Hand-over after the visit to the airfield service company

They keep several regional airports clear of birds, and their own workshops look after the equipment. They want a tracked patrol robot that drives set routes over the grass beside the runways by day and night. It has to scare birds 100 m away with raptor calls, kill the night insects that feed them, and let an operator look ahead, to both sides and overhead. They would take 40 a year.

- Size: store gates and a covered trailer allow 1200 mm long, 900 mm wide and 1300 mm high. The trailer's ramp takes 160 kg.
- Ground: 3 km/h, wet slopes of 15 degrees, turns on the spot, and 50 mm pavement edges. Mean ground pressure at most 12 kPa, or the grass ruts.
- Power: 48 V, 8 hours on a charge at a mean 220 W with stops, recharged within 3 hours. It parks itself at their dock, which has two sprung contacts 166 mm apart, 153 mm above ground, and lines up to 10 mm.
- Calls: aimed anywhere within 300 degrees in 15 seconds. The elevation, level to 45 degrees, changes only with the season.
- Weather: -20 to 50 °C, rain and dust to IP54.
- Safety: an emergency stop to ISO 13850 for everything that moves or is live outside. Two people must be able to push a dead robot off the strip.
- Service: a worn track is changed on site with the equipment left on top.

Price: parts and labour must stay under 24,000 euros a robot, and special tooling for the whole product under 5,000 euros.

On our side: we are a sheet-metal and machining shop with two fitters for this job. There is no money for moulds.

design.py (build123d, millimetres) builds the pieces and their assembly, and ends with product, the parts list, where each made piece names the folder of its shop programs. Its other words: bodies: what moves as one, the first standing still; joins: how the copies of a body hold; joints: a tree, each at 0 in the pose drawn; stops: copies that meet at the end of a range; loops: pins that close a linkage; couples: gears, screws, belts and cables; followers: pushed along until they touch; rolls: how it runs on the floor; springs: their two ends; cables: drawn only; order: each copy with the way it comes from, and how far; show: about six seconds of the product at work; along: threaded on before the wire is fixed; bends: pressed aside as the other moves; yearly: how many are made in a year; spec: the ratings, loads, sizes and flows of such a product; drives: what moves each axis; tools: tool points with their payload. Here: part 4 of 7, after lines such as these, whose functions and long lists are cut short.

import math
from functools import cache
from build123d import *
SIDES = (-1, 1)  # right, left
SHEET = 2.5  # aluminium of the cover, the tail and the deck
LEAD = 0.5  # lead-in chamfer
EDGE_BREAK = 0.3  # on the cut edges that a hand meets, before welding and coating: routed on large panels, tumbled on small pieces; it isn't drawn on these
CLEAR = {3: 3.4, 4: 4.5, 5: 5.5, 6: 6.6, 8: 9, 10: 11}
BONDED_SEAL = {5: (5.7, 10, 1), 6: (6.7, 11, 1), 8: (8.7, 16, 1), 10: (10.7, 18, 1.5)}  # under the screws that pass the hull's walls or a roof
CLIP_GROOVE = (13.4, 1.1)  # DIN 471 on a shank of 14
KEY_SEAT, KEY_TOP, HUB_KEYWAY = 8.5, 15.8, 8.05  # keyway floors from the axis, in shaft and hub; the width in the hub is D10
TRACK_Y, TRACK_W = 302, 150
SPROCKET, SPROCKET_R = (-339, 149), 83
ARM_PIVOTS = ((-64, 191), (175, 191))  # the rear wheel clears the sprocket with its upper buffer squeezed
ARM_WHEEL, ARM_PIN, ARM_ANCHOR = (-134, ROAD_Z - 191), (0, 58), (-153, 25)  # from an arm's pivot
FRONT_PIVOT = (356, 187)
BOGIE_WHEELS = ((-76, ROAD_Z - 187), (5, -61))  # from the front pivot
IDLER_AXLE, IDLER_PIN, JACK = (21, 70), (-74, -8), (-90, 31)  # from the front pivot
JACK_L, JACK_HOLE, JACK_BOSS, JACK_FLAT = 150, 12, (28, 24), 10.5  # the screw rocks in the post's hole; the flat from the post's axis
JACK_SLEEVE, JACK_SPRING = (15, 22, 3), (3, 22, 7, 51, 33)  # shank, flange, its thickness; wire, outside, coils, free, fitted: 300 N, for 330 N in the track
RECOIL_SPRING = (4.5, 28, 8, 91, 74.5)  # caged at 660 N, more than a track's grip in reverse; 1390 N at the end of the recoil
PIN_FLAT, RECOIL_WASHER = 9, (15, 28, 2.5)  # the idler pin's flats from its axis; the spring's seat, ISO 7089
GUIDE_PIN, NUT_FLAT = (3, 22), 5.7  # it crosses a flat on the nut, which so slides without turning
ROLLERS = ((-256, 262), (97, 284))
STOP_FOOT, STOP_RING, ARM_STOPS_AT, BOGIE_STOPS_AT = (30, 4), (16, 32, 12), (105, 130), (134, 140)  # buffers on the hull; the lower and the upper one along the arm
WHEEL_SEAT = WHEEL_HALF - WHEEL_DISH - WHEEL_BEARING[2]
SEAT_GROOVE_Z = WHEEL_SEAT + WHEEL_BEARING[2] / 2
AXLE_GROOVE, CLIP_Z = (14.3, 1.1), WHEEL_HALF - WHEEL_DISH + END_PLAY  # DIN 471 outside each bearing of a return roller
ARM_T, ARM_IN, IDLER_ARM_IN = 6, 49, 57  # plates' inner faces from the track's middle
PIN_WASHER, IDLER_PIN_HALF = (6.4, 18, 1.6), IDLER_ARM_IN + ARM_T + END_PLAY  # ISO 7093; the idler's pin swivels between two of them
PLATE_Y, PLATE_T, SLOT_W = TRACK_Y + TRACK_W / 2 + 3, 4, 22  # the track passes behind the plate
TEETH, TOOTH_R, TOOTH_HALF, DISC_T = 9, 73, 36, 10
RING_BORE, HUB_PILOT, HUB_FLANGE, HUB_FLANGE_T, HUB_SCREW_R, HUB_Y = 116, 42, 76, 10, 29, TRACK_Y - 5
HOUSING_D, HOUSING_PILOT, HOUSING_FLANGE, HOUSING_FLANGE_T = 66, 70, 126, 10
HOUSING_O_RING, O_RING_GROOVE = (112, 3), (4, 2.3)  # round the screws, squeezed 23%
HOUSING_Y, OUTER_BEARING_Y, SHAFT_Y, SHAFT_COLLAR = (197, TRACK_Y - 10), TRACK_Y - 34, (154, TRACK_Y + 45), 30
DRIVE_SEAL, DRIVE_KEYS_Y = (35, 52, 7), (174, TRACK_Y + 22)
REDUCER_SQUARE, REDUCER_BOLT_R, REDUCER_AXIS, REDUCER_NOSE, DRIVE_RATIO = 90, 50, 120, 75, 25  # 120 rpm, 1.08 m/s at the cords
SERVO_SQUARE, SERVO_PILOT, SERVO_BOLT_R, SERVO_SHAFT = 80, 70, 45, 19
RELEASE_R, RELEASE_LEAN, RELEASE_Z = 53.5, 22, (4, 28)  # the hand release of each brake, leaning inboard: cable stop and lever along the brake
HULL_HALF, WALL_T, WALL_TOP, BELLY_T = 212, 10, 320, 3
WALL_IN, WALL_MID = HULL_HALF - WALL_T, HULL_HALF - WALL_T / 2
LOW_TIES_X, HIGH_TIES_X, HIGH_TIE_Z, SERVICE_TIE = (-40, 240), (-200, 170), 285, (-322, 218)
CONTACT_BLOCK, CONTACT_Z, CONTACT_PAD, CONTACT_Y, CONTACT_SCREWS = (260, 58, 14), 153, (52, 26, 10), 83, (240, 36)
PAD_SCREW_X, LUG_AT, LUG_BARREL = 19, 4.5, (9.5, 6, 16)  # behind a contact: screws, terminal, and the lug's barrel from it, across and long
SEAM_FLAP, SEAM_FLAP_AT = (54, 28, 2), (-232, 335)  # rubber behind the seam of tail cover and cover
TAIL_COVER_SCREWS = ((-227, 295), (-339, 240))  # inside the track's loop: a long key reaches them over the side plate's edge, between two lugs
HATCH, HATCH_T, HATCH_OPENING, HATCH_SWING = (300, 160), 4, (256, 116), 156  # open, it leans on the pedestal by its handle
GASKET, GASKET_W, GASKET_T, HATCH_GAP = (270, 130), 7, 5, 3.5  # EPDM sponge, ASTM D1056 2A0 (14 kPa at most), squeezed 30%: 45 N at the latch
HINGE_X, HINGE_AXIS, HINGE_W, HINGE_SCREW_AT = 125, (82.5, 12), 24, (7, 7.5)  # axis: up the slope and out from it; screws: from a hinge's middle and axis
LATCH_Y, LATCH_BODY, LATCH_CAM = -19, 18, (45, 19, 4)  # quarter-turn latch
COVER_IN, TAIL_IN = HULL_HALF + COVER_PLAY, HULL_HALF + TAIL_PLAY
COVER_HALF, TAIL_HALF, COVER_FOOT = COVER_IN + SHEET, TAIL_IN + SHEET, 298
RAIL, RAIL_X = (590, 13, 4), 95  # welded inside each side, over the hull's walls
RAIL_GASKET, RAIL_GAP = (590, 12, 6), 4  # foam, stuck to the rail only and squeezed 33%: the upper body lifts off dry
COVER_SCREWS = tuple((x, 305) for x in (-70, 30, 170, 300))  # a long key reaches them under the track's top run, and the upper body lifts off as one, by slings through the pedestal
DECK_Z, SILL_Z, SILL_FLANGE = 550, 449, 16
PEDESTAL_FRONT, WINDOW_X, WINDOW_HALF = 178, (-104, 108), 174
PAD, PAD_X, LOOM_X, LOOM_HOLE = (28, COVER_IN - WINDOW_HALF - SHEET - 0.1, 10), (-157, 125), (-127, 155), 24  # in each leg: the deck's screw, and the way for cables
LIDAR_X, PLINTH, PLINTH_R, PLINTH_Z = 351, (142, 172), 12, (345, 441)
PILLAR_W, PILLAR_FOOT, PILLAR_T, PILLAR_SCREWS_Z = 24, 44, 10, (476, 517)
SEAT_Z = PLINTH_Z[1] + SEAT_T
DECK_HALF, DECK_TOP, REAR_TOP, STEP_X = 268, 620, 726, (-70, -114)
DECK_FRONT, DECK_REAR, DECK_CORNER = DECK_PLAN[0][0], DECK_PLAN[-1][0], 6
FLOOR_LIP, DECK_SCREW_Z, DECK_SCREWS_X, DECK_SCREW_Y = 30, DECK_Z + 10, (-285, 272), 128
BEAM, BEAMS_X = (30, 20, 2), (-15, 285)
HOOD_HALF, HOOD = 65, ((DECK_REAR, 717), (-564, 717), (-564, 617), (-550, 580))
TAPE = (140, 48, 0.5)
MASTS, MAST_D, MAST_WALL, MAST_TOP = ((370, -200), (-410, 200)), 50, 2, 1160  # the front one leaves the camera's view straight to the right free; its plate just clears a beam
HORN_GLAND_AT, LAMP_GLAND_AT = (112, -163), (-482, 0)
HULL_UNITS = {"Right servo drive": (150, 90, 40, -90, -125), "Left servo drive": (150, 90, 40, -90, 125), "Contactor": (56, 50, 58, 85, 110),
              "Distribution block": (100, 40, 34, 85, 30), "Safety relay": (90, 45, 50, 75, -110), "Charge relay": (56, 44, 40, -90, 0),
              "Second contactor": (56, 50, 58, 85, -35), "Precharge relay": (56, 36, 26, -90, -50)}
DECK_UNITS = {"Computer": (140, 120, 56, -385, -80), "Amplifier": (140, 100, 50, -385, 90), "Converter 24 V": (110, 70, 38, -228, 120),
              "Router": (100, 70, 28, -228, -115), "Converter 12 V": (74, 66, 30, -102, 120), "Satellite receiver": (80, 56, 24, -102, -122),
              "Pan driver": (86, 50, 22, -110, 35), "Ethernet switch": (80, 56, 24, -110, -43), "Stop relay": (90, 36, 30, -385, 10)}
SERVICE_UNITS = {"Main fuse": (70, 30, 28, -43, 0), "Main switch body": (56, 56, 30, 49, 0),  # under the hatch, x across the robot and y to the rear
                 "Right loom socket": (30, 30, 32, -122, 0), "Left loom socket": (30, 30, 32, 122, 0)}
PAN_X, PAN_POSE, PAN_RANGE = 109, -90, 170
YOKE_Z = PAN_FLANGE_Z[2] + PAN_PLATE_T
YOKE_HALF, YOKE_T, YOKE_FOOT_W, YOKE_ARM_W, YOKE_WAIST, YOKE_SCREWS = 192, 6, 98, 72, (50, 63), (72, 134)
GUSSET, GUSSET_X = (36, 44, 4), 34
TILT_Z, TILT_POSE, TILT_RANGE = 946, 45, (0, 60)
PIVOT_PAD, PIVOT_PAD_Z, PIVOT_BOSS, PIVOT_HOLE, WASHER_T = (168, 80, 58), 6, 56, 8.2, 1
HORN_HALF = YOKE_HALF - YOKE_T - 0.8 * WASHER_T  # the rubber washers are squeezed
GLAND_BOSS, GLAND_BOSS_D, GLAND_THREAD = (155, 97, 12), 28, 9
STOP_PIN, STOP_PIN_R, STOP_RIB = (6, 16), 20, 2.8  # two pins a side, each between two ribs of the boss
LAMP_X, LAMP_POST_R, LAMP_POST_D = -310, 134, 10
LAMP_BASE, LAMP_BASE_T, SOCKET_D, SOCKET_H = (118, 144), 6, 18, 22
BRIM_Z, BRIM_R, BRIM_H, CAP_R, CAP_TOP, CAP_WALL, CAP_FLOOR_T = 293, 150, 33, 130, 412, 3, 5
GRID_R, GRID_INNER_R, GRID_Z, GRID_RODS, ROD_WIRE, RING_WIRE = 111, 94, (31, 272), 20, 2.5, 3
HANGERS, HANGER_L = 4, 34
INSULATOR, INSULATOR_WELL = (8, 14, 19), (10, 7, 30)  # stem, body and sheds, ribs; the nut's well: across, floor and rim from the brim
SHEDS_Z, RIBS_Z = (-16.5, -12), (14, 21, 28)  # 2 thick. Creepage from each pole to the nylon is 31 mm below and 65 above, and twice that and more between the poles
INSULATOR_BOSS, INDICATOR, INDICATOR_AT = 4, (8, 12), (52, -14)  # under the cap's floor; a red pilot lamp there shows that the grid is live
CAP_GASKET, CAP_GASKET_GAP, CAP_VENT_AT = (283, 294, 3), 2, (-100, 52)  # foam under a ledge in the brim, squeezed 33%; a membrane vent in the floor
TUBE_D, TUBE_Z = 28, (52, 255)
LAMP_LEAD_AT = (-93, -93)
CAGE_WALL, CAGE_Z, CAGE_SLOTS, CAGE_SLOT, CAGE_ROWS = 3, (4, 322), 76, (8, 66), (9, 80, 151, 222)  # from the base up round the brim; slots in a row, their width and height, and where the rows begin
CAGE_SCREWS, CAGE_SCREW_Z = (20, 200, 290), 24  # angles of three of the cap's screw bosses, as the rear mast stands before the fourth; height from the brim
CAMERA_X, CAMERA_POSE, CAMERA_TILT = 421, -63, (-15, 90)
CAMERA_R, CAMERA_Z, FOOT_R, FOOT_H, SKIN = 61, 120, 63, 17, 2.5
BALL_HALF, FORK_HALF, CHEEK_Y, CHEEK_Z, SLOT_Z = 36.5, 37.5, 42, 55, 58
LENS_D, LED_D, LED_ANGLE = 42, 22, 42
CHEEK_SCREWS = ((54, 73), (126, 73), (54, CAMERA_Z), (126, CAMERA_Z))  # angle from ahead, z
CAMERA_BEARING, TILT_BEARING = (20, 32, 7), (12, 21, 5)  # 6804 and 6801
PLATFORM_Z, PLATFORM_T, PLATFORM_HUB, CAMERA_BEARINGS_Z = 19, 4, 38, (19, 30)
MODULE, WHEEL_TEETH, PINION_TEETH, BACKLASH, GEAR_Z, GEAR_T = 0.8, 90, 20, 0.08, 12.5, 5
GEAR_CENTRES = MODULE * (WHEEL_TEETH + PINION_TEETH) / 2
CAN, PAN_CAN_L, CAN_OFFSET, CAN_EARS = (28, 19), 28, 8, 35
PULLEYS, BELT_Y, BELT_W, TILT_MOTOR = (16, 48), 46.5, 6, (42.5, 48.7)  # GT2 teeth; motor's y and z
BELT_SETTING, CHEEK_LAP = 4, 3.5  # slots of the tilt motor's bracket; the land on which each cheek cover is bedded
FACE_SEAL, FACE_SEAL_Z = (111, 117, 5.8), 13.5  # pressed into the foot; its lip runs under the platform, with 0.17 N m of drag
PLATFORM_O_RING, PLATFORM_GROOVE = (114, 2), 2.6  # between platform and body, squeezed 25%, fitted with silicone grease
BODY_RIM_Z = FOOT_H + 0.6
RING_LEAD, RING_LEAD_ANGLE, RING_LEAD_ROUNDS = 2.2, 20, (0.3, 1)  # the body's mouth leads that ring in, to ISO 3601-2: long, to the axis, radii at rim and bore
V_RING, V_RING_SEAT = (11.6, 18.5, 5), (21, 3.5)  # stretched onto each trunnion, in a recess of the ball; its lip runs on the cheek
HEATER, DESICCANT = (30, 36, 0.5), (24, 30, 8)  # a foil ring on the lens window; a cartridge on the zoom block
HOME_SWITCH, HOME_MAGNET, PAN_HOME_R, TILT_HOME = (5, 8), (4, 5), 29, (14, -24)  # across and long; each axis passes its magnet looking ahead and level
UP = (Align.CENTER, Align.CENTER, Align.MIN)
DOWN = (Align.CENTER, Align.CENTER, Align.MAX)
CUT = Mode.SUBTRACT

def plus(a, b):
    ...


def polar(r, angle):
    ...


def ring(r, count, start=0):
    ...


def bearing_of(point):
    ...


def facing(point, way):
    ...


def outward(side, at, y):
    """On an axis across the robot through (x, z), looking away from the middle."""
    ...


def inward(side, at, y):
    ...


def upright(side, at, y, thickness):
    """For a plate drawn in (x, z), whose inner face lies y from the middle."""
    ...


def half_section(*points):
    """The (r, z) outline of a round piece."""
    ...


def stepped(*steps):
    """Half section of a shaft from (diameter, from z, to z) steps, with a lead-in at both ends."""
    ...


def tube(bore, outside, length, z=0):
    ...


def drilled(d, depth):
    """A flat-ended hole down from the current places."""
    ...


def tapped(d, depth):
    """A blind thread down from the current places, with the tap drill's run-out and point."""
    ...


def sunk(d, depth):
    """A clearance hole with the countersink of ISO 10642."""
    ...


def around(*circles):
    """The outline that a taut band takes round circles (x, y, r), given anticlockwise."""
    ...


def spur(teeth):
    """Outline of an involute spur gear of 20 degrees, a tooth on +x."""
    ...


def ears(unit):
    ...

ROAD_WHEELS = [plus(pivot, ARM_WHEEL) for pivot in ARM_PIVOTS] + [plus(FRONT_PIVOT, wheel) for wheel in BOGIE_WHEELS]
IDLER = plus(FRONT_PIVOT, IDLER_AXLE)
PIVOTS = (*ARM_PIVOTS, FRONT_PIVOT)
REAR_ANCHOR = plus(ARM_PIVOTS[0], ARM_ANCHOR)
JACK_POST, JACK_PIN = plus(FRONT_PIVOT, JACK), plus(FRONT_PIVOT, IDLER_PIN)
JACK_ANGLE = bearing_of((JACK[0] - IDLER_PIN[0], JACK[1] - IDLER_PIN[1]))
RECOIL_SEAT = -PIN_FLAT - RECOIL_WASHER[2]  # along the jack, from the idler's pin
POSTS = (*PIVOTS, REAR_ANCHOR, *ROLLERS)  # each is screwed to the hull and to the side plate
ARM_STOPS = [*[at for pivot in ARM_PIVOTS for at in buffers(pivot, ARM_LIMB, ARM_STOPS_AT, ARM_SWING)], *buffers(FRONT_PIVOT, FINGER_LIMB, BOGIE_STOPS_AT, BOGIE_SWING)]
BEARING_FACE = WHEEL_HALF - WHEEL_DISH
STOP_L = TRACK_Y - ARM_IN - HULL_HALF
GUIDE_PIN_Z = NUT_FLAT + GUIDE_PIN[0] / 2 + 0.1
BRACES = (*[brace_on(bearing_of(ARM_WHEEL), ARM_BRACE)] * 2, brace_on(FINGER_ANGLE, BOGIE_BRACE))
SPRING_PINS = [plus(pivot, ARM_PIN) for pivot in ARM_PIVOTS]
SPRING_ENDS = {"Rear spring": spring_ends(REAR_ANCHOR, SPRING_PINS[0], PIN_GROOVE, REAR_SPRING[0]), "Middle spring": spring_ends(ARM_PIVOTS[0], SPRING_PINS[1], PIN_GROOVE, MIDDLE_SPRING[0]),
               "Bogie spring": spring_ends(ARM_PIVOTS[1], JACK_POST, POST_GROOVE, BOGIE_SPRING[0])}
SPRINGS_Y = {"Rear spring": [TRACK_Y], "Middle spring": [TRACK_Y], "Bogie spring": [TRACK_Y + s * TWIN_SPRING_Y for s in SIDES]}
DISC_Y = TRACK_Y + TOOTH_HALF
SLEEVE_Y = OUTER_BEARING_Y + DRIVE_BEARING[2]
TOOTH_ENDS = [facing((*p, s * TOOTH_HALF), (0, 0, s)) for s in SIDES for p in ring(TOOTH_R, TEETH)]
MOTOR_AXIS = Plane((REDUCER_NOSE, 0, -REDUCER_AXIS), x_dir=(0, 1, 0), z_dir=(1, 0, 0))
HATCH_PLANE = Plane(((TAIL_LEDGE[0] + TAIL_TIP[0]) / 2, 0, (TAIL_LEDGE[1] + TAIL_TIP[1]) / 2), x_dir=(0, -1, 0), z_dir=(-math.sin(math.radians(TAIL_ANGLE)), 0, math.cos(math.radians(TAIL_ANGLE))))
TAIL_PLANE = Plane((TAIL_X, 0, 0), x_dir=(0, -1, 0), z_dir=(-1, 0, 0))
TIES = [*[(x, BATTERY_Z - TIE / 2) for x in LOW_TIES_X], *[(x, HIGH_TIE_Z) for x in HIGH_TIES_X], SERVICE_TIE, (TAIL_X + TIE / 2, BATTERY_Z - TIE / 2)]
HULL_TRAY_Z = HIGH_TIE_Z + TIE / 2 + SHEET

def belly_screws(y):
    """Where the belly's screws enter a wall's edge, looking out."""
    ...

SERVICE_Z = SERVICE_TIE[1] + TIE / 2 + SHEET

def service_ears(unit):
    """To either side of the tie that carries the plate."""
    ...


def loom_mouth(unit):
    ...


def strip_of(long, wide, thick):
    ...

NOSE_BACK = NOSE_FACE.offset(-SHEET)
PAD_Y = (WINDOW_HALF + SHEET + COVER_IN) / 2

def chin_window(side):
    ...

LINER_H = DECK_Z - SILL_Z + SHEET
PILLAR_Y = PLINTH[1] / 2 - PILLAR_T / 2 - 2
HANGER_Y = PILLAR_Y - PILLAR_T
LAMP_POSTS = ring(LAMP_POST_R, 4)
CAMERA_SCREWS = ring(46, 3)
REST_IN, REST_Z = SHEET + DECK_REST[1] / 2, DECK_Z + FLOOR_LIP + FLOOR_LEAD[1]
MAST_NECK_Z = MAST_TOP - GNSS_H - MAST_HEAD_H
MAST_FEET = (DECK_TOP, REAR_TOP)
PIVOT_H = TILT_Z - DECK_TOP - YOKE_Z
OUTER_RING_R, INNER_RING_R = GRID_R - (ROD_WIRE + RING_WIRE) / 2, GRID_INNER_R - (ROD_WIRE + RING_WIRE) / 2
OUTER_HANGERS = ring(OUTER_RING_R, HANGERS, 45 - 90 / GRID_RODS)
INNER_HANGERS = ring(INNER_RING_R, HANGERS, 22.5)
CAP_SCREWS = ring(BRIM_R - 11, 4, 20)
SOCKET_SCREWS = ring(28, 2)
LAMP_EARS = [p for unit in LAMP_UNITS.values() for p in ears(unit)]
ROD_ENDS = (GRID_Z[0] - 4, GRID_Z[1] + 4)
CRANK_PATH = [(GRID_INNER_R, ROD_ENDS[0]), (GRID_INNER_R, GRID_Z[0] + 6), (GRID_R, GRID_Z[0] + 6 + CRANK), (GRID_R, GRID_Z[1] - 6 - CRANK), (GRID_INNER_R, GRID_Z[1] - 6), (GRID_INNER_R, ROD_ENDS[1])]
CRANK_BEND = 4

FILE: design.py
def make_grid_insulator():
    """Takes a hanger through the cap's floor; z from the brim. Its well is filled with silicone once the lead is on."""
    (stem, body, rib), (well, floor, rim), foot = INSULATOR, INSULATOR_WELL, GRID_Z[1] + RING_WIRE / 2 - BRIM_Z
    rings = [*[(body, z, z + 2) for z in SHEDS_Z], (rib, CAP_FLOOR_T, CAP_FLOOR_T + 3), *[(rib, z, z + 2) for z in RIBS_Z]]
    with BuildPart() as insulator:
        for d, z0, z1 in ((stem, foot, 0), (body, -INSULATOR_BOSS - 3.5, rim), *rings):
            with Locations((0, 0, z0)):
                Cylinder(d / 2, z1 - z0, align=UP)
        add(tube(CLIP_GROOVE[0], rib, CLIP_GROOVE[1], -INSULATOR_BOSS - CLIP_GROOVE[1]), mode=CUT)
        Hole(CLEAR[3] / 2)
        with Locations((0, 0, rim)):
            drilled(well, rim - floor)
    return insulator.part


def make_cap_floor():
    with BuildPart() as floor:
        Cylinder(BRIM_R - CAP_WALL - 0.5, CAP_FLOOR_T, align=UP)
        with Locations(*LAMP_POSTS):
            Cylinder(SOCKET_D / 2, 16, align=DOWN)
            drilled(LAMP_POST_D + 0.4, 16)
            Hole(CLEAR[5] / 2)
        with Locations(*OUTER_HANGERS, *INNER_HANGERS):
            Cylinder(INSULATOR[2] / 2, INSULATOR_BOSS, align=DOWN)
        with Locations(*LAMP_EARS):
            Cylinder(4.5, 6, align=DOWN)
        for places, d in ((CAP_SCREWS, 4), (SOCKET_SCREWS, 4), ([(0, 0)], 12), ([LAMP_LEAD_AT, CAP_VENT_AT], 12.3), (LAMP_EARS, 2.8),
                          (OUTER_HANGERS + INNER_HANGERS, INSULATOR[1] + 0.4), ([INDICATOR_AT], INDICATOR[0] + 0.3)):
            with Locations(*places):
                Hole(d / 2)
    return floor.part


CAGE_R = BRIM_R + 0.1


def cage_screws(r, z):
    """Looking out from the lamp's axis."""
    return [facing((*polar(r, a), z), (*polar(1, a), 0)) for a in CAGE_SCREWS]


def make_lamp_cage():
    """Keeps fingers off the grid. Its foot is open where the lamp's lead comes in; the band round the brim is slit there too, so that the screws draw it close."""
    (foot, top), (wide, high), slit = CAGE_Z, CAGE_SLOT, 60
    with BuildPart() as cage:
        add(tube(2 * CAGE_R, 2 * (CAGE_R + CAGE_WALL), top - foot, foot))
        with Locations(*[(0, 0, z) for z in CAGE_ROWS]):
            with PolarLocations(BRIM_R, CAGE_SLOTS):
                Box(4 * CAGE_WALL, wide, high, align=UP, mode=CUT)
        with Locations((-BRIM_R, 0, foot), (-BRIM_R, 0, top - slit)):
            Box(4 * CAGE_WALL, wide, slit, align=UP, mode=CUT)
        with Locations(*cage_screws(CAGE_R + CAGE_WALL, BRIM_Z + CAGE_SCREW_Z)):
            drilled(4, 2 * CAGE_WALL)
    return cage.part


def make_lamp_cap():
    step, top, wall = BRIM_H, CAP_TOP - BRIM_Z, CAP_WALL
    with BuildPart() as cap:
        with BuildSketch(Plane.XZ) as section:
            Polygon((0, top - wall), (CAP_R - wall, top - wall), (CAP_R - wall, step - wall), (BRIM_R - wall, step - wall), (BRIM_R - wall, 0), (BRIM_R, 0), (BRIM_R, step), (CAP_R, step), (CAP_R, top), (0, top), align=None)
            fillet([v for v in section.vertices() if (v.X, v.Y) in ((BRIM_R, step), (CAP_R, top))], 4)
        revolve(axis=Axis.Z)
        with Locations(*[(*p, CAP_FLOOR_T) for p in CAP_SCREWS]):
            Cylinder(9, step - CAP_FLOOR_T - 1.5, align=UP)
            Cylinder(1.4, 14, align=UP, mode=CUT)
        with Locations(*cage_screws(BRIM_R, CAGE_SCREW_Z)):
            drilled(2.8, 11)
        add(tube(CAP_GASKET[0], 2 * BRIM_R - wall, wall, CAP_FLOOR_T + CAP_GASKET_GAP))
        add(tube(CAP_GASKET[0] - 0.5, CAP_GASKET[1], CAP_GASKET_GAP, CAP_FLOOR_T), mode=CUT)
        with Locations((0, 0, top)):
            for turn in (0, 60, 120):
                Box(2 * CAP_R - wall, wall, 22, rotation=(0, 0, turn), align=DOWN)  # ribs that carry the eye
            Cylinder(17, 22, align=DOWN)
            Cylinder(14, 22, align=DOWN, mode=CUT)
            Cylinder(14, 2 * wall, align=DOWN)
            drilled(CLEAR[6], 2 * wall)
    return cap.part


def make_pilot_lamp():
    d, high = INDICATOR
    with BuildPart() as lamp:
        Cylinder(d / 2, 2 * CAP_FLOOR_T, align=DOWN)
        Cylinder(d / 2 + 1, high, align=UP)
        fillet(lamp.edges().sort_by(Axis.Z)[-1], d / 2)
    return lamp.part


def make_cap_gasket():
    return tube(*CAP_GASKET)


def make_eye_bolt():
    with BuildPart() as eye:
        revolve(half_section((0, -16), (3, -16), (3, 0), (7, 0), (7, 3), (4, 7), (0, 7)), Axis.Z)
        with Locations((0, 0, 21)):
            Torus(14.5, 2.5, rotation=(90, 0, 0))
    return eye.part


def hoop(radius):
    with BuildPart() as wire:
        Cylinder(radius + RING_WIRE / 2, RING_WIRE)
        Hole(radius - RING_WIRE / 2)
    return wire.part


def make_outer_grid_ring():
    return hoop(OUTER_RING_R)


def make_inner_grid_ring():
    return hoop(INNER_RING_R)


def make_straight_rod():
    with BuildPart() as rod:
        Cylinder(ROD_WIRE / 2, ROD_ENDS[1] - ROD_ENDS[0], align=UP)
    return rod.part


def make_cranked_rod():
    with BuildPart() as rod:
        with BuildLine(Plane.XZ):
            FilletPolyline(*CRANK_PATH, radius=CRANK_BEND)
        with BuildSketch(Plane.XY.offset(ROD_ENDS[0])):
            with Locations((GRID_INNER_R, 0)):
                Circle(ROD_WIRE / 2)
        sweep()
    return rod.part


def make_grid_hanger():
    with BuildPart() as stud:
        Cylinder(RING_WIRE / 2, HANGER_L, align=UP)
    return stud.part


def make_lamp_socket():
    with BuildPart() as socket:
        revolve(half_section((0, 0), (37, 0), (37, -18), (18, -18), (18, TUBE_Z[1] - BRIM_Z - 22), (TUBE_D / 2, TUBE_Z[1] - BRIM_Z - 22), (TUBE_D / 2, TUBE_Z[1] - BRIM_Z), (0, TUBE_Z[1] - BRIM_Z)), Axis.Z)
        with Locations(*SOCKET_SCREWS):
            drilled(2.8, 13)
    return socket.part


def make_uv_tube():
    with BuildPart() as lamp:
        Cylinder(TUBE_D / 2, TUBE_Z[1] - TUBE_Z[0], align=UP)
        fillet(lamp.edges().sort_by(Axis.Z)[0], 4)
    return lamp.part


# ================================================================ Ball camera: it looks along +x

CAMERA_BORE = CAMERA_R - SKIN
PLATFORM_TOP = PLATFORM_Z + PLATFORM_T
SPINDLE_END = CAMERA_BEARINGS_Z[1] + CAMERA_BEARING[2]
ROTOR_TOP = SPINDLE_END + 10
GEAR_SCREWS = ring(24, 2, 90)
SHELL_SCREWS = [polar(52, a) for a in (30, 150, 330, 210)]
BRACKET, BRACKET_T, BRACKET_SCREWS = (46, -15, 26), 1.5, [(s * 16, 19) for s in SIDES]  # from the tilt motor's shaft; the screws lie behind the cheek cover
CAMERA_BOARD, CAMERA_BOARD_X = (20, 36, 6), 37
SHAFT_FLATS, FLATTED_BORE = 3, (5.06, 3.06, 0.4)  # the gearmotors' double-flat shafts
PAN_MOTOR = Pos(0, -GEAR_CENTRES, PLATFORM_TOP) * Rot(180, 0, 0)
PAN_MOTOR_SCREWS = [(s * CAN_EARS / 2, CAN_OFFSET - GEAR_CENTRES) for s in SIDES]
TILT_MOTOR_AT = Location(Plane((0, *TILT_MOTOR), x_dir=(-1, 0, 0), z_dir=(0, 1, 0)))
TILT_MOTOR_SCREWS = [(s * CAN_EARS / 2, -CAN_OFFSET) for s in SIDES]
PULLEY_R = [teeth / math.pi - 0.25 for teeth in PULLEYS]
LID_R, LID_SCREWS, MODULE_SCREWS = 45, [polar(40, a) for a in (62, 180, 298)], [(-22, -12), (26, 12)]
DRIVER_HOLE = 6.5
HOME_SWITCHES = [Pos(-PAN_HOME_R, 0, PLATFORM_Z), outward(-1, plus(TILT_HOME, (0, CAMERA_Z)), FORK_HALF + LEAD)]


def make_camera_foot():
    spindle, shoulder = (CAMERA_BEARING[0] + 0.01) / 2, CAMERA_BEARINGS_Z[0]
    with BuildPart() as foot:
        revolve(half_section((6.3, 0), (FOOT_R - EDGE_BREAK, 0), (FOOT_R, EDGE_BREAK), (FOOT_R, 3), (FOOT_R - 0.5, FOOT_H - 4), (CAMERA_R, FOOT_H - 2),
                             (CAMERA_R, FOOT_H - EDGE_BREAK), (CAMERA_R - EDGE_BREAK, FOOT_H), (FACE_SEAL[1] / 2, FOOT_H),
                             (FACE_SEAL[1] / 2, FACE_SEAL_Z), (FACE_SEAL[0] / 2, FACE_SEAL_Z), (FACE_SEAL[0] / 2, GEAR_Z - 2), (32, GEAR_Z - 2), (32, GEAR_Z),
                             (spindle + 1.5, GEAR_Z), (spindle + 1.5, shoulder - 0.3), (spindle + 1.2, shoulder), (spindle, shoulder), (spindle, SPINDLE_END), (spindle - 0.5, SPINDLE_END), (spindle - 0.5, SPINDLE_END + 1.3),
                             (spindle, SPINDLE_END + 1.3), (spindle, SPINDLE_END + 3), (spindle - LEAD, SPINDLE_END + 3.5), (6.3, SPINDLE_END + 3.5)), Axis.Z)
        with Locations(*[facing((*p, 0), (0, 0, -1)) for p in CAMERA_SCREWS]):
            tapped(4, 7)
        with Locations(*[(*p, GEAR_Z) for p in GEAR_SCREWS]):
            tapped(3, 6)
        with Locations(*[facing((*p, 0), (0, 0, -1)) for p in ring(10.5, 2)]):
            tapped(3, 6)
        with Locations(*[polar(math.hypot(*p), bearing_of(p) + CAMERA_POSE) for p in SHELL_SCREWS]):
            Hole(DRIVER_HOLE / 2)  # for the driver of the shell's screws; the deck closes them
    return foot.part


def make_face_seal():
    inner, outer, high, heel = FACE_SEAL[0] / 2, FACE_SEAL[1] / 2, FACE_SEAL[2], FOOT_H - FACE_SEAL_Z
    with BuildPart() as seal:
        revolve(half_section((inner, 0), (outer, 0), (outer, heel), (inner + 1.2, heel), (outer - 0.5, high), (outer - 1.3, high), (inner, heel + 0.3)), Axis.Z)
    return seal.part


def make_v_ring():
    bore, outer, high = V_RING[0] / 2, V_RING[1] / 2, V_RING[2]
    with BuildPart() as seal:
        revolve(half_section((bore, 0), (outer - 1, 0), (outer - 0.5, 2.4), (bore + 1.2, 2.8), (outer, high - 0.6), (outer - 0.4, high), (bore, 3.2)), Axis.Z)
    return seal.part


def make_desiccant():
    return strip_of(*DESICCANT)


def make_slip_ring():
    with BuildPart() as body:
        Cylinder(6.25, 28, align=UP)
        Cylinder(14, 2, align=DOWN)
        with PolarLocations(10.5, 2):
            Hole(CLEAR[3] / 2)
    return body.part


def make_slip_rotor():
    with BuildPart() as rotor:
        with Locations((0, 0, 28)):
            Cylinder(3, ROTOR_TOP - 28, align=UP)
    return rotor.part


def make_camera_gear():
    with BuildPart() as gear:
        extrude(spur(WHEEL_TEETH), GEAR_T, dir=(0, 0, 1))
        Hole(CAMERA_BEARING[0] / 2 + 1.53)
        with Locations(*[(*p, GEAR_T) for p in GEAR_SCREWS]):
            sunk(3, GEAR_T)
        with Locations((-PAN_HOME_R, 0)):
            Hole(HOME_MAGNET[0] / 2 - 0.05)
    return gear.part


def make_camera_pinion():
    with BuildPart() as pinion:
        extrude(spur(PINION_TEETH), GEAR_T, dir=(0, 0, 1))
        with BuildSketch():
            RectangleRounded(*FLATTED_BORE)
        extrude(amount=GEAR_T, mode=CUT)
    return pinion.part


def make_camera_platform():
    seat, (low, high), wide = (CAMERA_BEARING[1] - 0.02) / 2, CAMERA_BEARINGS_Z, CAMERA_BEARING[2]
    with BuildPart() as platform:
        revolve(half_section((seat + 0.3, PLATFORM_Z), (CAMERA_BORE - 0.3, PLATFORM_Z), (CAMERA_BORE - 0.3, PLATFORM_TOP), (PLATFORM_HUB / 2, PLATFORM_TOP), (PLATFORM_HUB / 2, high + wide), (seat + 0.3, high + wide),
                             (seat, high + wide - 0.3), (seat, high), (seat - 1.5, high), (seat - 1.5, low + wide), (seat, low + wide), (seat, PLATFORM_Z + 0.3)), Axis.Z)
        add(tube(PLATFORM_O_RING[0], 2 * CAMERA_R, PLATFORM_GROOVE, PLATFORM_Z + (PLATFORM_T - PLATFORM_GROOVE) / 2), mode=CUT)
        for places, d in (([(0, -GEAR_CENTRES)], 10), ([(-PAN_HOME_R, 0)], HOME_SWITCH[0] + 0.1), (SHELL_SCREWS, CLEAR[3]), (PAN_MOTOR_SCREWS + [(CAMERA_BOARD_X, s * 14) for s in SIDES], 3)):
            with Locations(*places):
                Hole(d / 2)
    return platform.part


def make_gearmotor(high):
    d = CAN[0]
    with BuildPart() as motor:
        with Locations((0, -CAN_OFFSET)):
            Cylinder(d / 2, high, align=DOWN)
        with BuildSketch():
            with Locations((0, -CAN_OFFSET)):
                SlotOverall(CAN_EARS + 7, 7)
                with GridLocations(CAN_EARS, 0, 2, 1):
                    Circle(CLEAR[3] / 2, mode=CUT)
        extrude(amount=-1)
        Cylinder(4.5, 1.5, align=UP)
        Hole(2.55, 6)
    return motor.part


def make_gearmotor_shaft():
    with BuildPart() as shaft:
        revolve(stepped((5, -5.5, 10.5)), Axis.Z)
        with Locations(*[(0, s * SHAFT_FLATS, 3) for s in SIDES]):
            Box(6, SHAFT_FLATS, 8, align=UP, mode=CUT)
    return shaft.part


def make_motor_bracket():
    """It hangs on the body, and slides up to slacken the belt."""
    wide, low, high = BRACKET
    with BuildPart() as bracket:
        with BuildSketch():
            with Locations((0, (low + high) / 2)):
                RectangleRounded(wide, high - low, 3)
            Circle(9.5 / 2, mode=CUT)
            with Locations(*TILT_MOTOR_SCREWS):
                Circle(CLEAR[3] / 2, mode=CUT)
            with Locations(*[(x, y + 1 - BELT_SETTING / 2) for x, y in BRACKET_SCREWS]):
                SlotCenterToCenter(BELT_SETTING, 3.2, rotation=90, mode=CUT)
        extrude(amount=BRACKET_T)
    return bracket.part


def make_plain_pin(d, length):
    with BuildPart() as pin:
        Cylinder(d / 2, length, align=UP)
    return pin.part


def make_camera_board():
    with BuildPart() as board:
        Box(*CAMERA_BOARD[:2], 3, align=UP)
        Box(CAMERA_BOARD[0] - 4, CAMERA_BOARD[1] - 18, CAMERA_BOARD[2] + 3, align=UP)
        with GridLocations(0, 28, 1, 2):
            Hole(CLEAR[3] / 2)
    return board.part


def pulley(radius, bore):
    with BuildPart() as wheel:
        revolve(half_section((bore / 2, -1), (radius + 2, -1), (radius + 2, -0.2), (radius, -0.2), (radius, BELT_W + 0.2), (radius + 2, BELT_W + 0.2), (radius + 2, BELT_W + 1), (bore / 2, BELT_W + 1)), Axis.Z)
    return wheel.part


def make_motor_pulley():
    blank = pulley(PULLEY_R[0], SHAFT_FLATS)
    with BuildPart() as wheel:
        add(blank)
        with BuildSketch():
            RectangleRounded(*FLATTED_BORE)
        extrude(amount=2 * BELT_W, both=True, mode=CUT)
    return wheel.part


def make_tilt_pulley():
    return pulley(PULLEY_R[1], TILT_BEARING[0] - 0.01)


def make_tilt_belt():
    loop = lambda grow: around((0, TILT_MOTOR[1], PULLEY_R[0] + grow), (0, CAMERA_Z, PULLEY_R[1] + grow))
    with BuildPart() as belt:
        extrude(loop(1) - loop(0), BELT_W, dir=(0, 0, 1))
    return belt.part


def capsule(radius, low):
    with BuildPart() as body:
        with BuildSketch(Plane.XZ):
            with BuildLine():
                Polyline((0, CAMERA_Z + radius), (0, low), (radius, low), (radius, CAMERA_Z))
                CenterArc((0, CAMERA_Z), radius, 0, 90)
            make_face()
        revolve(axis=Axis.Z)
    return body.part


def ball_room(grow):
    """The U between the cheeks, with the cradle in which the ball turns."""
    half = FORK_HALF + grow
    with BuildPart() as room:
        with Locations((0, 0, CAMERA_Z)):
            Sphere(CAMERA_R + 1.5 + grow, rotation=(90, 0, 0))
            Box(4 * CAMERA_R, 2 * half - 0.2, 4 * CAMERA_R, mode=Mode.INTERSECT)
        with BuildSketch(Plane.YZ):
            with Locations((0, SLOT_Z - grow + 2 * CAMERA_R)):
                SlotOverall(4 * CAMERA_R, 2 * half, rotation=90)
        extrude(amount=2 * CAMERA_R, both=True)
    return room.part


def cheek_screws():
    """On the left cheek's skin, looking out."""
    top = Vector(0, *polar(1, 36))
    return [*[facing((*polar(CAMERA_R, a), z), (*polar(1, a), 0)) for a, z in CHEEK_SCREWS], facing(Vector(0, 0, CAMERA_Z) + top * CAMERA_R, top)]


def make_camera_body():
    seat = CHEEK_Y + 2
    with BuildPart() as lugs:
        with Locations(*[Pos(math.copysign(36, 90 - a), s * 46, z) for a, z in CHEEK_SCREWS for s in SIDES]):
            Box(20, 16, 8)
        with Locations(*[(0, s * 46, CAMERA_Z + 34) for s in SIDES]):
            Box(8, 16, 18)
        with Locations(*[(*p, PLATFORM_TOP) for p in SHELL_SCREWS]):
            Cylinder(7.5, 14, align=UP)
        with Locations(*[TILT_MOTOR_AT * Pos(*p) for p in BRACKET_SCREWS]):
            Cylinder(4.5, 14, align=DOWN)
        with Locations(HOME_SWITCHES[1]):
            Cylinder(HOME_SWITCH[0], 6, align=UP)
        add(capsule(CAMERA_R - 1, 0), mode=Mode.INTERSECT)
    with BuildPart() as laps:
        for shift, mode in ((-CHEEK_LAP, Mode.ADD), (CHEEK_LAP, CUT)):
            with Locations(*[(0, s * (CHEEK_Y + shift + CAMERA_R), CHEEK_Z + shift) for s in SIDES]):
                Box(4 * CAMERA_R, 2 * CAMERA_R, 4 * CAMERA_R, align=UP, mode=mode)
        add(capsule(CAMERA_BORE + 1, 0), mode=Mode.INTERSECT)
        add(capsule(CAMERA_BORE - 2, 0), mode=CUT)
    with BuildPart() as covers:
        with Locations(*[(0, s * (CHEEK_Y - 0.3 + CAMERA_R), CHEEK_Z - 0.3) for s in SIDES]):
            Box(4 * CAMERA_R, 2 * CAMERA_R, 4 * CAMERA_R, align=UP)
        add(capsule(CAMERA_BORE, 0), mode=CUT)
    mouth, throat = (CAMERA_BORE + RING_LEAD * math.tan(math.radians(RING_LEAD_ANGLE)), BODY_RIM_Z), (CAMERA_BORE, BODY_RIM_Z + RING_LEAD)
    with BuildPart() as body:
        add(capsule(CAMERA_R, BODY_RIM_Z))
        add(capsule(CAMERA_BORE, 0) - ball_room(SKIN), mode=CUT)
        revolve(half_section((0, mouth[1]), mouth, throat, (0, throat[1])), Axis.Z, mode=CUT)
        for (r, z), radius in zip((mouth, throat), RING_LEAD_ROUNDS):
            fillet([e for e in body.edges().filter_by(GeomType.CIRCLE) if math.dist((e.radius, e.arc_center.Z), (r, z)) < 0.01], radius)
        add(lugs.part)
        add(laps.part)
        with Locations((0, 0, SLOT_Z - 1)):
            Cylinder(6, SLOT_Z - ROTOR_TOP + 4, align=DOWN)  # turns the slip ring's rotor
        with Locations((0, 0, SLOT_Z - 4)):
            drilled(6.2, SLOT_Z - ROTOR_TOP + 1)
            Box(5, 14, SLOT_Z - ROTOR_TOP - 4, align=DOWN, mode=CUT)
        with Locations((0, 0, CAMERA_Z)):
            Cylinder(TILT_BEARING[1] / 2 + 3.5, 2 * seat, rotation=(90, 0, 0))
        add(covers.part, mode=CUT)
        add(ball_room(0), mode=CUT)
        with Locations(*[outward(s, (0, CAMERA_Z), seat) for s in SIDES]):
            drilled(TILT_BEARING[1] + 0.3, TILT_BEARING[2])  # bonded in, lined up by the trunnions
            drilled(TILT_BEARING[1] - 3, TILT_BEARING[2] + 0.4)
            drilled(TILT_BEARING[0] + 1, seat)
        with Locations(*[Rot(0, 0, turn) * screw for turn in (0, 180) for screw in cheek_screws()]):
            drilled(1.8, 9)
        with Locations(*[facing((*p, PLATFORM_TOP), (0, 0, -1)) for p in SHELL_SCREWS]):
            drilled(2.3, 12)
        with Locations(*[TILT_MOTOR_AT * Pos(*p) for p in BRACKET_SCREWS]):
            drilled(2.3, 8.6)
        with Locations(HOME_SWITCHES[1] * Pos(0, 0, HOME_SWITCH[1])):
            drilled(HOME_SWITCH[0] + 0.2, HOME_SWITCH[1] + 1)
    return body.part


def make_cheek_cover():
    with BuildPart() as cover:
        add(capsule(CAMERA_R, CHEEK_Z))
        add(capsule(CAMERA_BORE, 0), mode=CUT)
        split(bisect_by=Plane((0, CHEEK_Y, 0), z_dir=(0, 1, 0)))
        with Locations(*cheek_screws()):
            drilled(2.5, 2 * SKIN)
            drilled(4.8, 1.1)
    return cover.part


# The ball and its contents are drawn about the ball's centre.
LID_T, TRUNNION_Y, TRUNNION_SEAT, TRUNNION_FLAT, ZOOM_BLOCK = 5, 24, TILT_BEARING[0] + 0.2, (5, 7), (68, 42, 42)  # the flat: from the axis, long
LENS_AT = facing((55.5, 0, 0), (1, 0, 0))
LEDS_AT = [Rot(0, s * LED_ANGLE, 0) * facing((CAMERA_R - 2, 0, 0), (1, 0, 0)) for s in SIDES]


def on_lid(points):
    return [outward(-1, p, BALL_HALF) for p in points]


def trunnion_seat():
    """A hole down from the ball's side, with the V-ring's recess, and a flat at its inner end."""
    with BuildPart() as seat:
        Cylinder(TRUNNION_SEAT / 2, BALL_HALF, align=DOWN)
        Cylinder(V_RING_SEAT[0] / 2, V_RING_SEAT[1], align=DOWN)
        with Locations((TRUNNION_FLAT[0] + 0.1, 0, TRUNNION_Y + TRUNNION_FLAT[1] - 0.3 - BALL_HALF)):
            Box(TRUNNION_SEAT, TRUNNION_SEAT, BALL_HALF, align=(Align.MIN, Align.CENTER, Align.MAX), mode=CUT)
    return seat.part


def make_camera_ball():
    seat = trunnion_seat()
    with BuildPart() as inside:
        Sphere(CAMERA_R - 3.5, rotation=(90, 0, 0))
        Box(2 * CAMERA_R, 2 * BALL_HALF - 6, 2 * CAMERA_R, mode=Mode.INTERSECT)
        with Locations(LENS_AT * Pos(0, 0, 4)):
            drilled(LENS_D + 6, 10.5)
        with Locations(*LEDS_AT):
            drilled(LED_D + 4, 10)
        with Locations(*[at * Pos(0, 0, -LID_T) for at in on_lid([polar(math.hypot(*p) + 6, bearing_of(p)) for p in LID_SCREWS])]):
            drilled(19, 10)
        with Locations(outward(1, (0, 0), BALL_HALF)):
            drilled(V_RING_SEAT[0] + 5, BALL_HALF - TRUNNION_Y)
    with BuildPart() as ball:
        Sphere(CAMERA_R, rotation=(90, 0, 0))
        Box(4 * CAMERA_R, 2 * BALL_HALF, 4 * CAMERA_R, mode=Mode.INTERSECT)
        add(inside.part, mode=CUT)
        with Locations(*on_lid([(0, 0)])):
            drilled(2 * LID_R + 0.5, LID_T)
        with Locations(outward(1, (0, 0), BALL_HALF)):
            add(seat, mode=CUT)
        with Locations(*on_lid(LID_SCREWS)):
            drilled(2.3, LID_T + 9)
        with Locations(LENS_AT * Pos(0, 0, 10)):
            drilled(2 * LENS_D, 10)
            drilled(LENS_D + 0.4, 13)
            drilled(LENS_D - 5, 20)
        with Locations(*[at * Pos(0, 0, 3) for at in LEDS_AT]):
            drilled(LED_D + 0.4, 11)
            drilled(10, 15)
    return ball.part


def make_ball_lid():
    seat = trunnion_seat()
    with BuildPart() as lid:
        with Locations(*on_lid([(0, 0)])):
            Cylinder(LID_R, LID_T, align=DOWN)
            Cylinder(V_RING_SEAT[0] / 2 + 2.5, BALL_HALF - TRUNNION_Y, align=DOWN)
            add(seat, mode=CUT)
        with Locations(*on_lid(MODULE_SCREWS)):
            Cylinder(6, BALL_HALF - ZOOM_BLOCK[1] / 2, align=DOWN)
            drilled(6.5, 8.5)
            drilled(CLEAR[3], BALL_HALF)
        with Locations(*on_lid(LID_SCREWS)):
            drilled(6.2, 2.6)
            drilled(CLEAR[3], LID_T)
        with Locations(*on_lid([TILT_HOME])):
            drilled(HOME_MAGNET[0] + 0.2, LID_T)
    return lid.part


def make_zoom_block():
    with BuildPart() as block:
        with Locations((4, 0, 0)):
            Box(*ZOOM_BLOCK)
        with Locations(facing((4 + ZOOM_BLOCK[0] / 2, 0, 0), (1, 0, 0))):
            drilled(34, 3)
            drilled(20, 6)
        with Locations(*[outward(-1, p, ZOOM_BLOCK[1] / 2) for p in MODULE_SCREWS]):
            drilled(3, 7)
    return block.part


def make_lens_window():
    with BuildPart() as glass:
        Cylinder(LENS_D / 2, 2, align=UP)
    return glass.part


def make_camera_lamp():
    with BuildPart() as lamp:
        Cylinder(LED_D / 2, 8, align=DOWN)
        revolve(half_section((0, 0), (LED_D / 2 - 1.5, 0), (4, -4), (0, -4)), Axis.Z, mode=CUT)
    return lamp.part


def make_trunnion():
    """Its bore is potted with silicone once the leads are through."""
    d, collar = TILT_BEARING[0] + 0.01, CHEEK_Y + 2 - TRUNNION_Y
    with BuildPart() as pin:
        revolve(stepped((d, 0, collar), (d + 2.5, collar, BELT_Y - 1 - TRUNNION_Y), (d, BELT_Y - 1 - TRUNNION_Y, BELT_Y + BELT_W + 1 - TRUNNION_Y)), Axis.Z)
        Hole(3.5)
        with Locations((TRUNNION_FLAT[0], 0)):
            Box(d, d, TRUNNION_FLAT[1], align=(Align.MIN, Align.CENTER, Align.MIN), mode=CUT)
    return pin.part


# ================================================================ Where the copies stand: the right side's first, then the left's

def midway(side, at, turn=0):
    """In the middle plane of a track."""
    return upright(side, at, TRACK_Y, 0) * Rot(0, 0, turn)


def cheeks(side, pivot, inside):
    return [upright(side, pivot, TRACK_Y - inside - ARM_T, ARM_T), upright(side, pivot, TRACK_Y + inside, ARM_T)]


def pair(side, at, half):
    """Inboard and outboard of a track's middle, each looking away from it."""
    return [inward(side, at, TRACK_Y - half), outward(side, at, TRACK_Y + half)]


def spring_at(y, ends):
    (x0, z0), (x1, z1) = ends
    return Location(Plane((x0, y, z0), x_dir=(z1 - z0, 0, x0 - x1), z_dir=(x1 - x0, 0, z1 - z0)))


def spread(base, points, z=0):
    return [base * Pos(*p, z) for p in points]


def beneath(base, points, z=0):
    return [base * Pos(*p, z) * Rot(180, 0, 0) for p in points]

def side_places(s):
    axis = lambda y: outward(s, SPROCKET, y)
    motor = axis(WALL_IN) * Location(MOTOR_AXIS)
    wheel_bearings = [at for wheel in (*ROAD_WHEELS, IDLER, *ROLLERS) for at in pair(s, wheel, WHEEL_SEAT)]
    drive_bearings = [axis(HOUSING_Y[0]), axis(OUTER_BEARING_Y)]
    jack = midway(s, JACK_POST, JACK_ANGLE) * facing((JACK_FLAT, 0, 0), (1, 0, 0))
    idler_pin = midway(s, JACK_PIN, JACK_ANGLE)
    recoil = idler_pin * Location(Plane.YZ)
    wall_seals = spread(axis(HULL_HALF + HOUSING_FLANGE_T), ring(REDUCER_BOLT_R, 4, 45)) + [outward(s, at, HULL_HALF) for at in TIES]
    return {
        "Track": [midway(s, (0, 0))], "Side plate": [upright(s, (0, 0), PLATE_Y, PLATE_T)],
        "Road wheel": [midway(s, at) for at in ROAD_WHEELS], "Idler": [midway(s, IDLER)], "Return roller": [midway(s, at) for at in ROLLERS],
        "Wheel bearing inner ring": wheel_bearings, "Wheel bearing outer ring": wheel_bearings, "Wheel circlip": [at for wheel in ROLLERS for at in pair(s, wheel, CLIP_Z)],
        "Axle spacer": [at for wheel in ROAD_WHEELS for at in pair(s, wheel, BEARING_FACE)], "Idler spacer": pair(s, IDLER, BEARING_FACE), "Post spacer": [outward(s, FRONT_PIVOT, TRACK_Y + IDLER_PIN_HALF)],
        "Axle nut": [at for wheel in ROAD_WHEELS for at in pair(s, wheel, ARM_IN + ARM_T)] + pair(s, IDLER, IDLER_ARM_IN + ARM_T),
        "Seat O-ring": [at for wheel in (*ROAD_WHEELS, IDLER, *ROLLERS) for at in pair(s, wheel, SEAT_GROOVE_Z)],
        "Wheel axle": [outward(s, at, TRACK_Y) * Rot(0, 0, 90 - s * bearing_of(arm)) for at, arm in zip(ROAD_WHEELS, (ARM_WHEEL, ARM_WHEEL, *BOGIE_WHEELS))],
        "Idler axle": [outward(s, IDLER, TRACK_Y) * Rot(0, 0, 90 - s * bearing_of(IDLER_AXLE))], "Roller axle": [outward(s, at, TRACK_Y) for at in ROLLERS],
        "Pivot post": [outward(s, at, TRACK_Y) for at in PIVOTS], "Spring post": [outward(s, REAR_ANCHOR, TRACK_Y)], "Post foot": [outward(s, at, HULL_HALF) for at in (*PIVOTS, REAR_ANCHOR)],
        "Axle cup": [end for at in ROLLERS for end in (outward(s, at, HULL_HALF), inward(s, at, PLATE_Y))],
        "Stop post": [outward(s, at, HULL_HALF) for at in ARM_STOPS], "Stop ring": [outward(s, at, HULL_HALF + STOP_L - STOP_RING[2]) for at in ARM_STOPS],
        "Stop screw seal": [inward(s, at, WALL_IN) for at in ARM_STOPS], "Stop screw, thread lock": [inward(s, at, WALL_IN - BONDED_SEAL[8][2]) for at in ARM_STOPS],
        "Trailing arm": [at for pivot in ARM_PIVOTS for at in cheeks(s, pivot, ARM_IN)], "Bogie plate": cheeks(s, FRONT_PIVOT, ARM_IN), "Idler arm": cheeks(s, FRONT_PIVOT, IDLER_ARM_IN),
        "Arm bush": [at for pivot in PIVOTS for at in pair(s, pivot, ARM_IN)] + pair(s, FRONT_PIVOT, IDLER_ARM_IN),
        "Spring pin": [midway(s, at) for at in SPRING_PINS], "Idler pin": [idler_pin], "Pin washer": pair(s, JACK_PIN, IDLER_PIN_HALF),
        "Pin screw, thread lock": [at for pin in SPRING_PINS for at in pair(s, pin, ARM_IN + ARM_T)] + pair(s, JACK_PIN, IDLER_PIN_HALF + PIN_WASHER[2]),
        "Arm brace": [midway(s, plus(pivot, middle), angle) for pivot, (middle, angle, _) in zip(PIVOTS, BRACES)],
        "Brace screw, thread lock": [at for pivot, (_, _, screws) in zip(PIVOTS, BRACES) for p in screws for at in pair(s, plus(pivot, p), ARM_IN + ARM_T)],
        **{name: [spring_at(s * y, ends) for y in SPRINGS_Y[name]] for name, ends in SPRING_ENDS.items()},
        "Jack post": [midway(s, JACK_POST, JACK_ANGLE)], "Jack post screw, thread lock": pair(s, JACK_POST, ARM_IN + ARM_T),
        "Jack spring": [jack], "Jack sleeve": beneath(jack, [(0, 0)], JACK_SPRING[4]), "Jack screw": [jack * Pos(0, 0, JACK_SPRING[4] + JACK_SLEEVE[2])],
        "Jack nut": [recoil], "Jack circlip": [recoil * Pos(0, 0, PIN_FLAT)], "Recoil washer": [recoil * Pos(0, 0, RECOIL_SEAT)], "Recoil spring": [recoil * Pos(0, 0, RECOIL_SEAT - RECOIL_SPRING[4])],
        "Guide pin": [idler_pin * Pos(0, -GUIDE_PIN[1] / 2, GUIDE_PIN_Z) * Rot(-90, 0, 180)],
        "Post screw seal": [inward(s, at, WALL_IN) for at in POSTS], "Post screw, thread lock": [inward(s, at, WALL_IN - BONDED_SEAL[10][2]) for at in POSTS],
        "Plate screw, thread lock": [outward(s, at, PLATE_Y + PLATE_T) for at in POSTS],
        "Sprocket disc": [axis(DISC_Y)], "Sprocket ring": [axis(TRACK_Y - TOOTH_HALF - DISC_T)], "Sprocket hub": [axis(HUB_Y)],
        "Sprocket star": [axis(TRACK_Y)], "Tooth insert": [axis(TRACK_Y) * at for at in TOOTH_ENDS], "Tooth screw": [axis(TRACK_Y) * at * Pos(0, 0, DISC_T) for at in TOOTH_ENDS],
        "Hub screw, thread lock": spread(axis(DISC_Y + DISC_T), ring(HUB_SCREW_R, 6)), "Hub washer": [axis(DISC_Y + DISC_T)], "Shaft screw, thread lock": [axis(DISC_Y + DISC_T + ARM_T)],
        "Seal sleeve": [axis(SLEEVE_Y)], "Drive seal": [axis(HOUSING_Y[1] - DRIVE_SEAL[2] - LEAD)], "Drive shaft": [axis(SHAFT_Y[0])],
        "Drive key": [axis(y) * Pos(KEY_SEAT, 0, 0) * Rot(0, 90, 0) for y in DRIVE_KEYS_Y], "Drive circlip": [axis(HOUSING_Y[0] - 1.2)],
        "Drive bearing inner ring": drive_bearings, "Drive bearing outer ring": drive_bearings,
        "Bearing housing": [axis(HULL_HALF)], "Housing O-ring": [axis(HULL_HALF + O_RING_GROOVE[1] - HOUSING_O_RING[1] / 2)],
        "Housing screw, thread lock": [at * Pos(0, 0, BONDED_SEAL[8][2]) for at in wall_seals[:4]], "Wall screw seal": wall_seals,
        "Reducer case": [axis(WALL_IN)], "Reducer output": [axis(WALL_IN)], "Reducer input": [axis(WALL_IN)],
        "Servo stator": [motor], "Servo rotor": [motor], "Servo brake": [motor * Rot(0, 0, 90 + 90 * s + s * RELEASE_LEAN)], "Servo encoder": [motor], "Servo screw, thread lock": spread(motor, ring(SERVO_BOLT_R, 4, 45), 8),
        "Hull wall": [Pos(0, s * WALL_MID, 0)], "Belly screw": [at * Pos(0, 0, BELLY_T) for at in belly_screws(s * WALL_MID)], "Tie screw": [at * Pos(0, 0, BONDED_SEAL[8][2]) for at in wall_seals[4:]],
        "Cover rail": [Pos(RAIL_X, s * (COVER_IN - RAIL[1] / 2), WALL_TOP + RAIL_GAP)], "Rail gasket": [Pos(RAIL_X, s * (COVER_IN - RAIL[1] / 2), WALL_TOP + RAIL_GAP - RAIL_GASKET[2])],
        "Cover shim": [inward(s, at, COVER_IN) for at in COVER_SCREWS], "Seam flap": [upright(s, SEAM_FLAP_AT, TAIL_IN - SEAM_FLAP[2], SEAM_FLAP[2])],
        "Deck rest": [Pos(BEAMS_X[1], s * (DECK_HALF - REST_IN), REST_Z), Pos(DECK_REAR + REST_IN, s * DECK_SCREW_Y, REST_Z) * Rot(0, 0, 90)],
        "Cover side": [upright(s, (0, 0), COVER_IN, SHEET)], "Cover screw": [outward(s, at, COVER_HALF) for at in COVER_SCREWS] + [outward(s, at, TAIL_HALF) for at in TAIL_COVER_SCREWS],
        "Front liner": [Pos(WINDOW_X[1], s * WINDOW_HALF, DECK_Z - LINER_H / 2) * Rot(90 - 90 * s, 0, 0)], "Leg pad": [Pos(x, s * PAD_Y, DECK_Z) for x in PAD_X],
        "Ground sensor": [Location(chin_window(s).offset(-SHEET))], "Lidar seat": [LIDAR * Rot(0, 0, 90 - 90 * s)],
        "Pillar": [Pos(LIDAR_X, s * PILLAR_Y, SEAT_Z) * Rot(0, 0, 90 + 90 * s) * Rot(90, 0, 0)], "Hanger": [Pos(LIDAR_X, s * HANGER_Y, SEAT_Z) * Rot(90, 0, 0)],
        "Pillar screw": [outward(s, (LIDAR_X, z), PILLAR_Y + PILLAR_T / 2 - 5.5) for z in PILLAR_SCREWS_Z], "Crown screw": [Pos(LIDAR_X, s * HANGER_Y, DECK_Z + SHEET)],
        "Hood cheek": [upright(s, (0, 0), HOOD_HALF - SHEET, SHEET)],
        "Gusset": [YOKE * Location(Plane((x, s * (YOKE_HALF - YOKE_T), YOKE_T), x_dir=(0, -s, 0), z_dir=(-s, 0, 0))) for x in (-GUSSET_X, GUSSET_X)],
        "Tilt stop pin": [YOKE * outward(s, (0, PIVOT_H + k * STOP_PIN_R), YOKE_HALF - STOP_PIN[1]) for k in SIDES],
        "Friction washer": [HORN * Location(Plane.YZ.offset(s * (HORN_HALF + WASHER_T / 2) - WASHER_T / 2))], "Pivot insert": [HORN * facing((s * HORN_HALF, 0, 0), (s, 0, 0))],
        "Cheek cover": [CAMERA * Rot(0, 0, 90 - 90 * s)], "Cheek screw": [CAMERA * Rot(0, 0, 90 - 90 * s) * at * Pos(0, 0, -1.1) for at in cheek_screws()],
        "Trunnion": [BALL * outward(s, (0, 0), TRUNNION_Y)],
        **{f"Tilt bearing {part} ring": [BALL * outward(s, (0, 0), CHEEK_Y + 2 - TILT_BEARING[2])] for part in ("inner", "outer")},
    }


HERE = Location()
TAIL, LID, NOSE, LIDAR = Location(TAIL_PLANE), Location(HATCH_PLANE), Location(NOSE_BACK), Pos(LIDAR_X, 0, PLINTH_Z[1])
CONTACTS, HATCH_AT = TAIL * Pos(0, CONTACT_Z, SHEET), LID * Pos(0, 0, HATCH_GAP)
HINGES, LATCH = [LID * Pos(s * HINGE_X, *HINGE_AXIS) for s in SIDES], HATCH_AT * Pos(0, LATCH_Y, HATCH_T)
CONTACT_PADS = [CONTACTS * Rot(0, 0, turn) * Pos(CONTACT_Y, 0, CONTACT_BLOCK[2] - CONTACT_PAD[2]) for turn in (0, 180)]
LUGS = [pad * Pos(LUG_AT, 0, 0) * Rot(0, 180, 0) for pad in CONTACT_PADS]
SERVICE = Pos(SERVICE_TIE[0], 0, SERVICE_Z) * Rot(0, 0, 90)
LOOM_SOCKETS = [SERVICE_UNITS[f"{hand} loom socket"] for hand in ("Right", "Left")]
LOOM_PLUGS = [SERVICE * Pos(*unit[3:]) * loom_mouth(unit) for unit in LOOM_SOCKETS]
HULL_EARS = spread(HERE, [p for unit in HULL_UNITS.values() for p in ears(unit)], HULL_TRAY_Z) + spread(SERVICE, [p for unit in SERVICE_UNITS.values() for p in service_ears(unit)])
DECK_EARS = [p for unit in DECK_UNITS.values() for p in ears(unit)]
PAN = Pos(PAN_X, 0, DECK_TOP)
TURRET = PAN * Rot(0, 0, PAN_POSE)
YOKE = TURRET * Pos(0, 0, YOKE_Z)
HORN = YOKE * Location(Plane((0, 0, PIVOT_H), x_dir=(0, 1, 0), z_dir=(math.cos(math.radians(TILT_POSE)), 0, math.sin(math.radians(TILT_POSE)))))
HORN_GLAND = HORN * Location(Plane(GLAND_BOSS, x_dir=(0, -1, 0), z_dir=(0, 0, -1)))
DECK_GLAND = Pos(*HORN_GLAND_AT, DECK_TOP) * Rot(0, 0, 180)
LAMP = Pos(LAMP_X, 0, REAR_TOP)
FOOT = Pos(CAMERA_X, 0, DECK_TOP)
CAMERA = FOOT * Rot(0, 0, CAMERA_POSE)
BALL = CAMERA * Pos(0, 0, CAMERA_Z)
MAST_BASES = [Pos(*at, z) for at, z in zip(MASTS, MAST_FEET)]
MAST_HEADS = spread(HERE, MASTS, MAST_NECK_Z)
PINION_TURN = 90 + 180 / PINION_TEETH + (CAMERA_POSE - 90) * WHEEL_TEETH / PINION_TEETH
TAPE_Z = DECK_TOP - 8 - TAPE[1] / 2
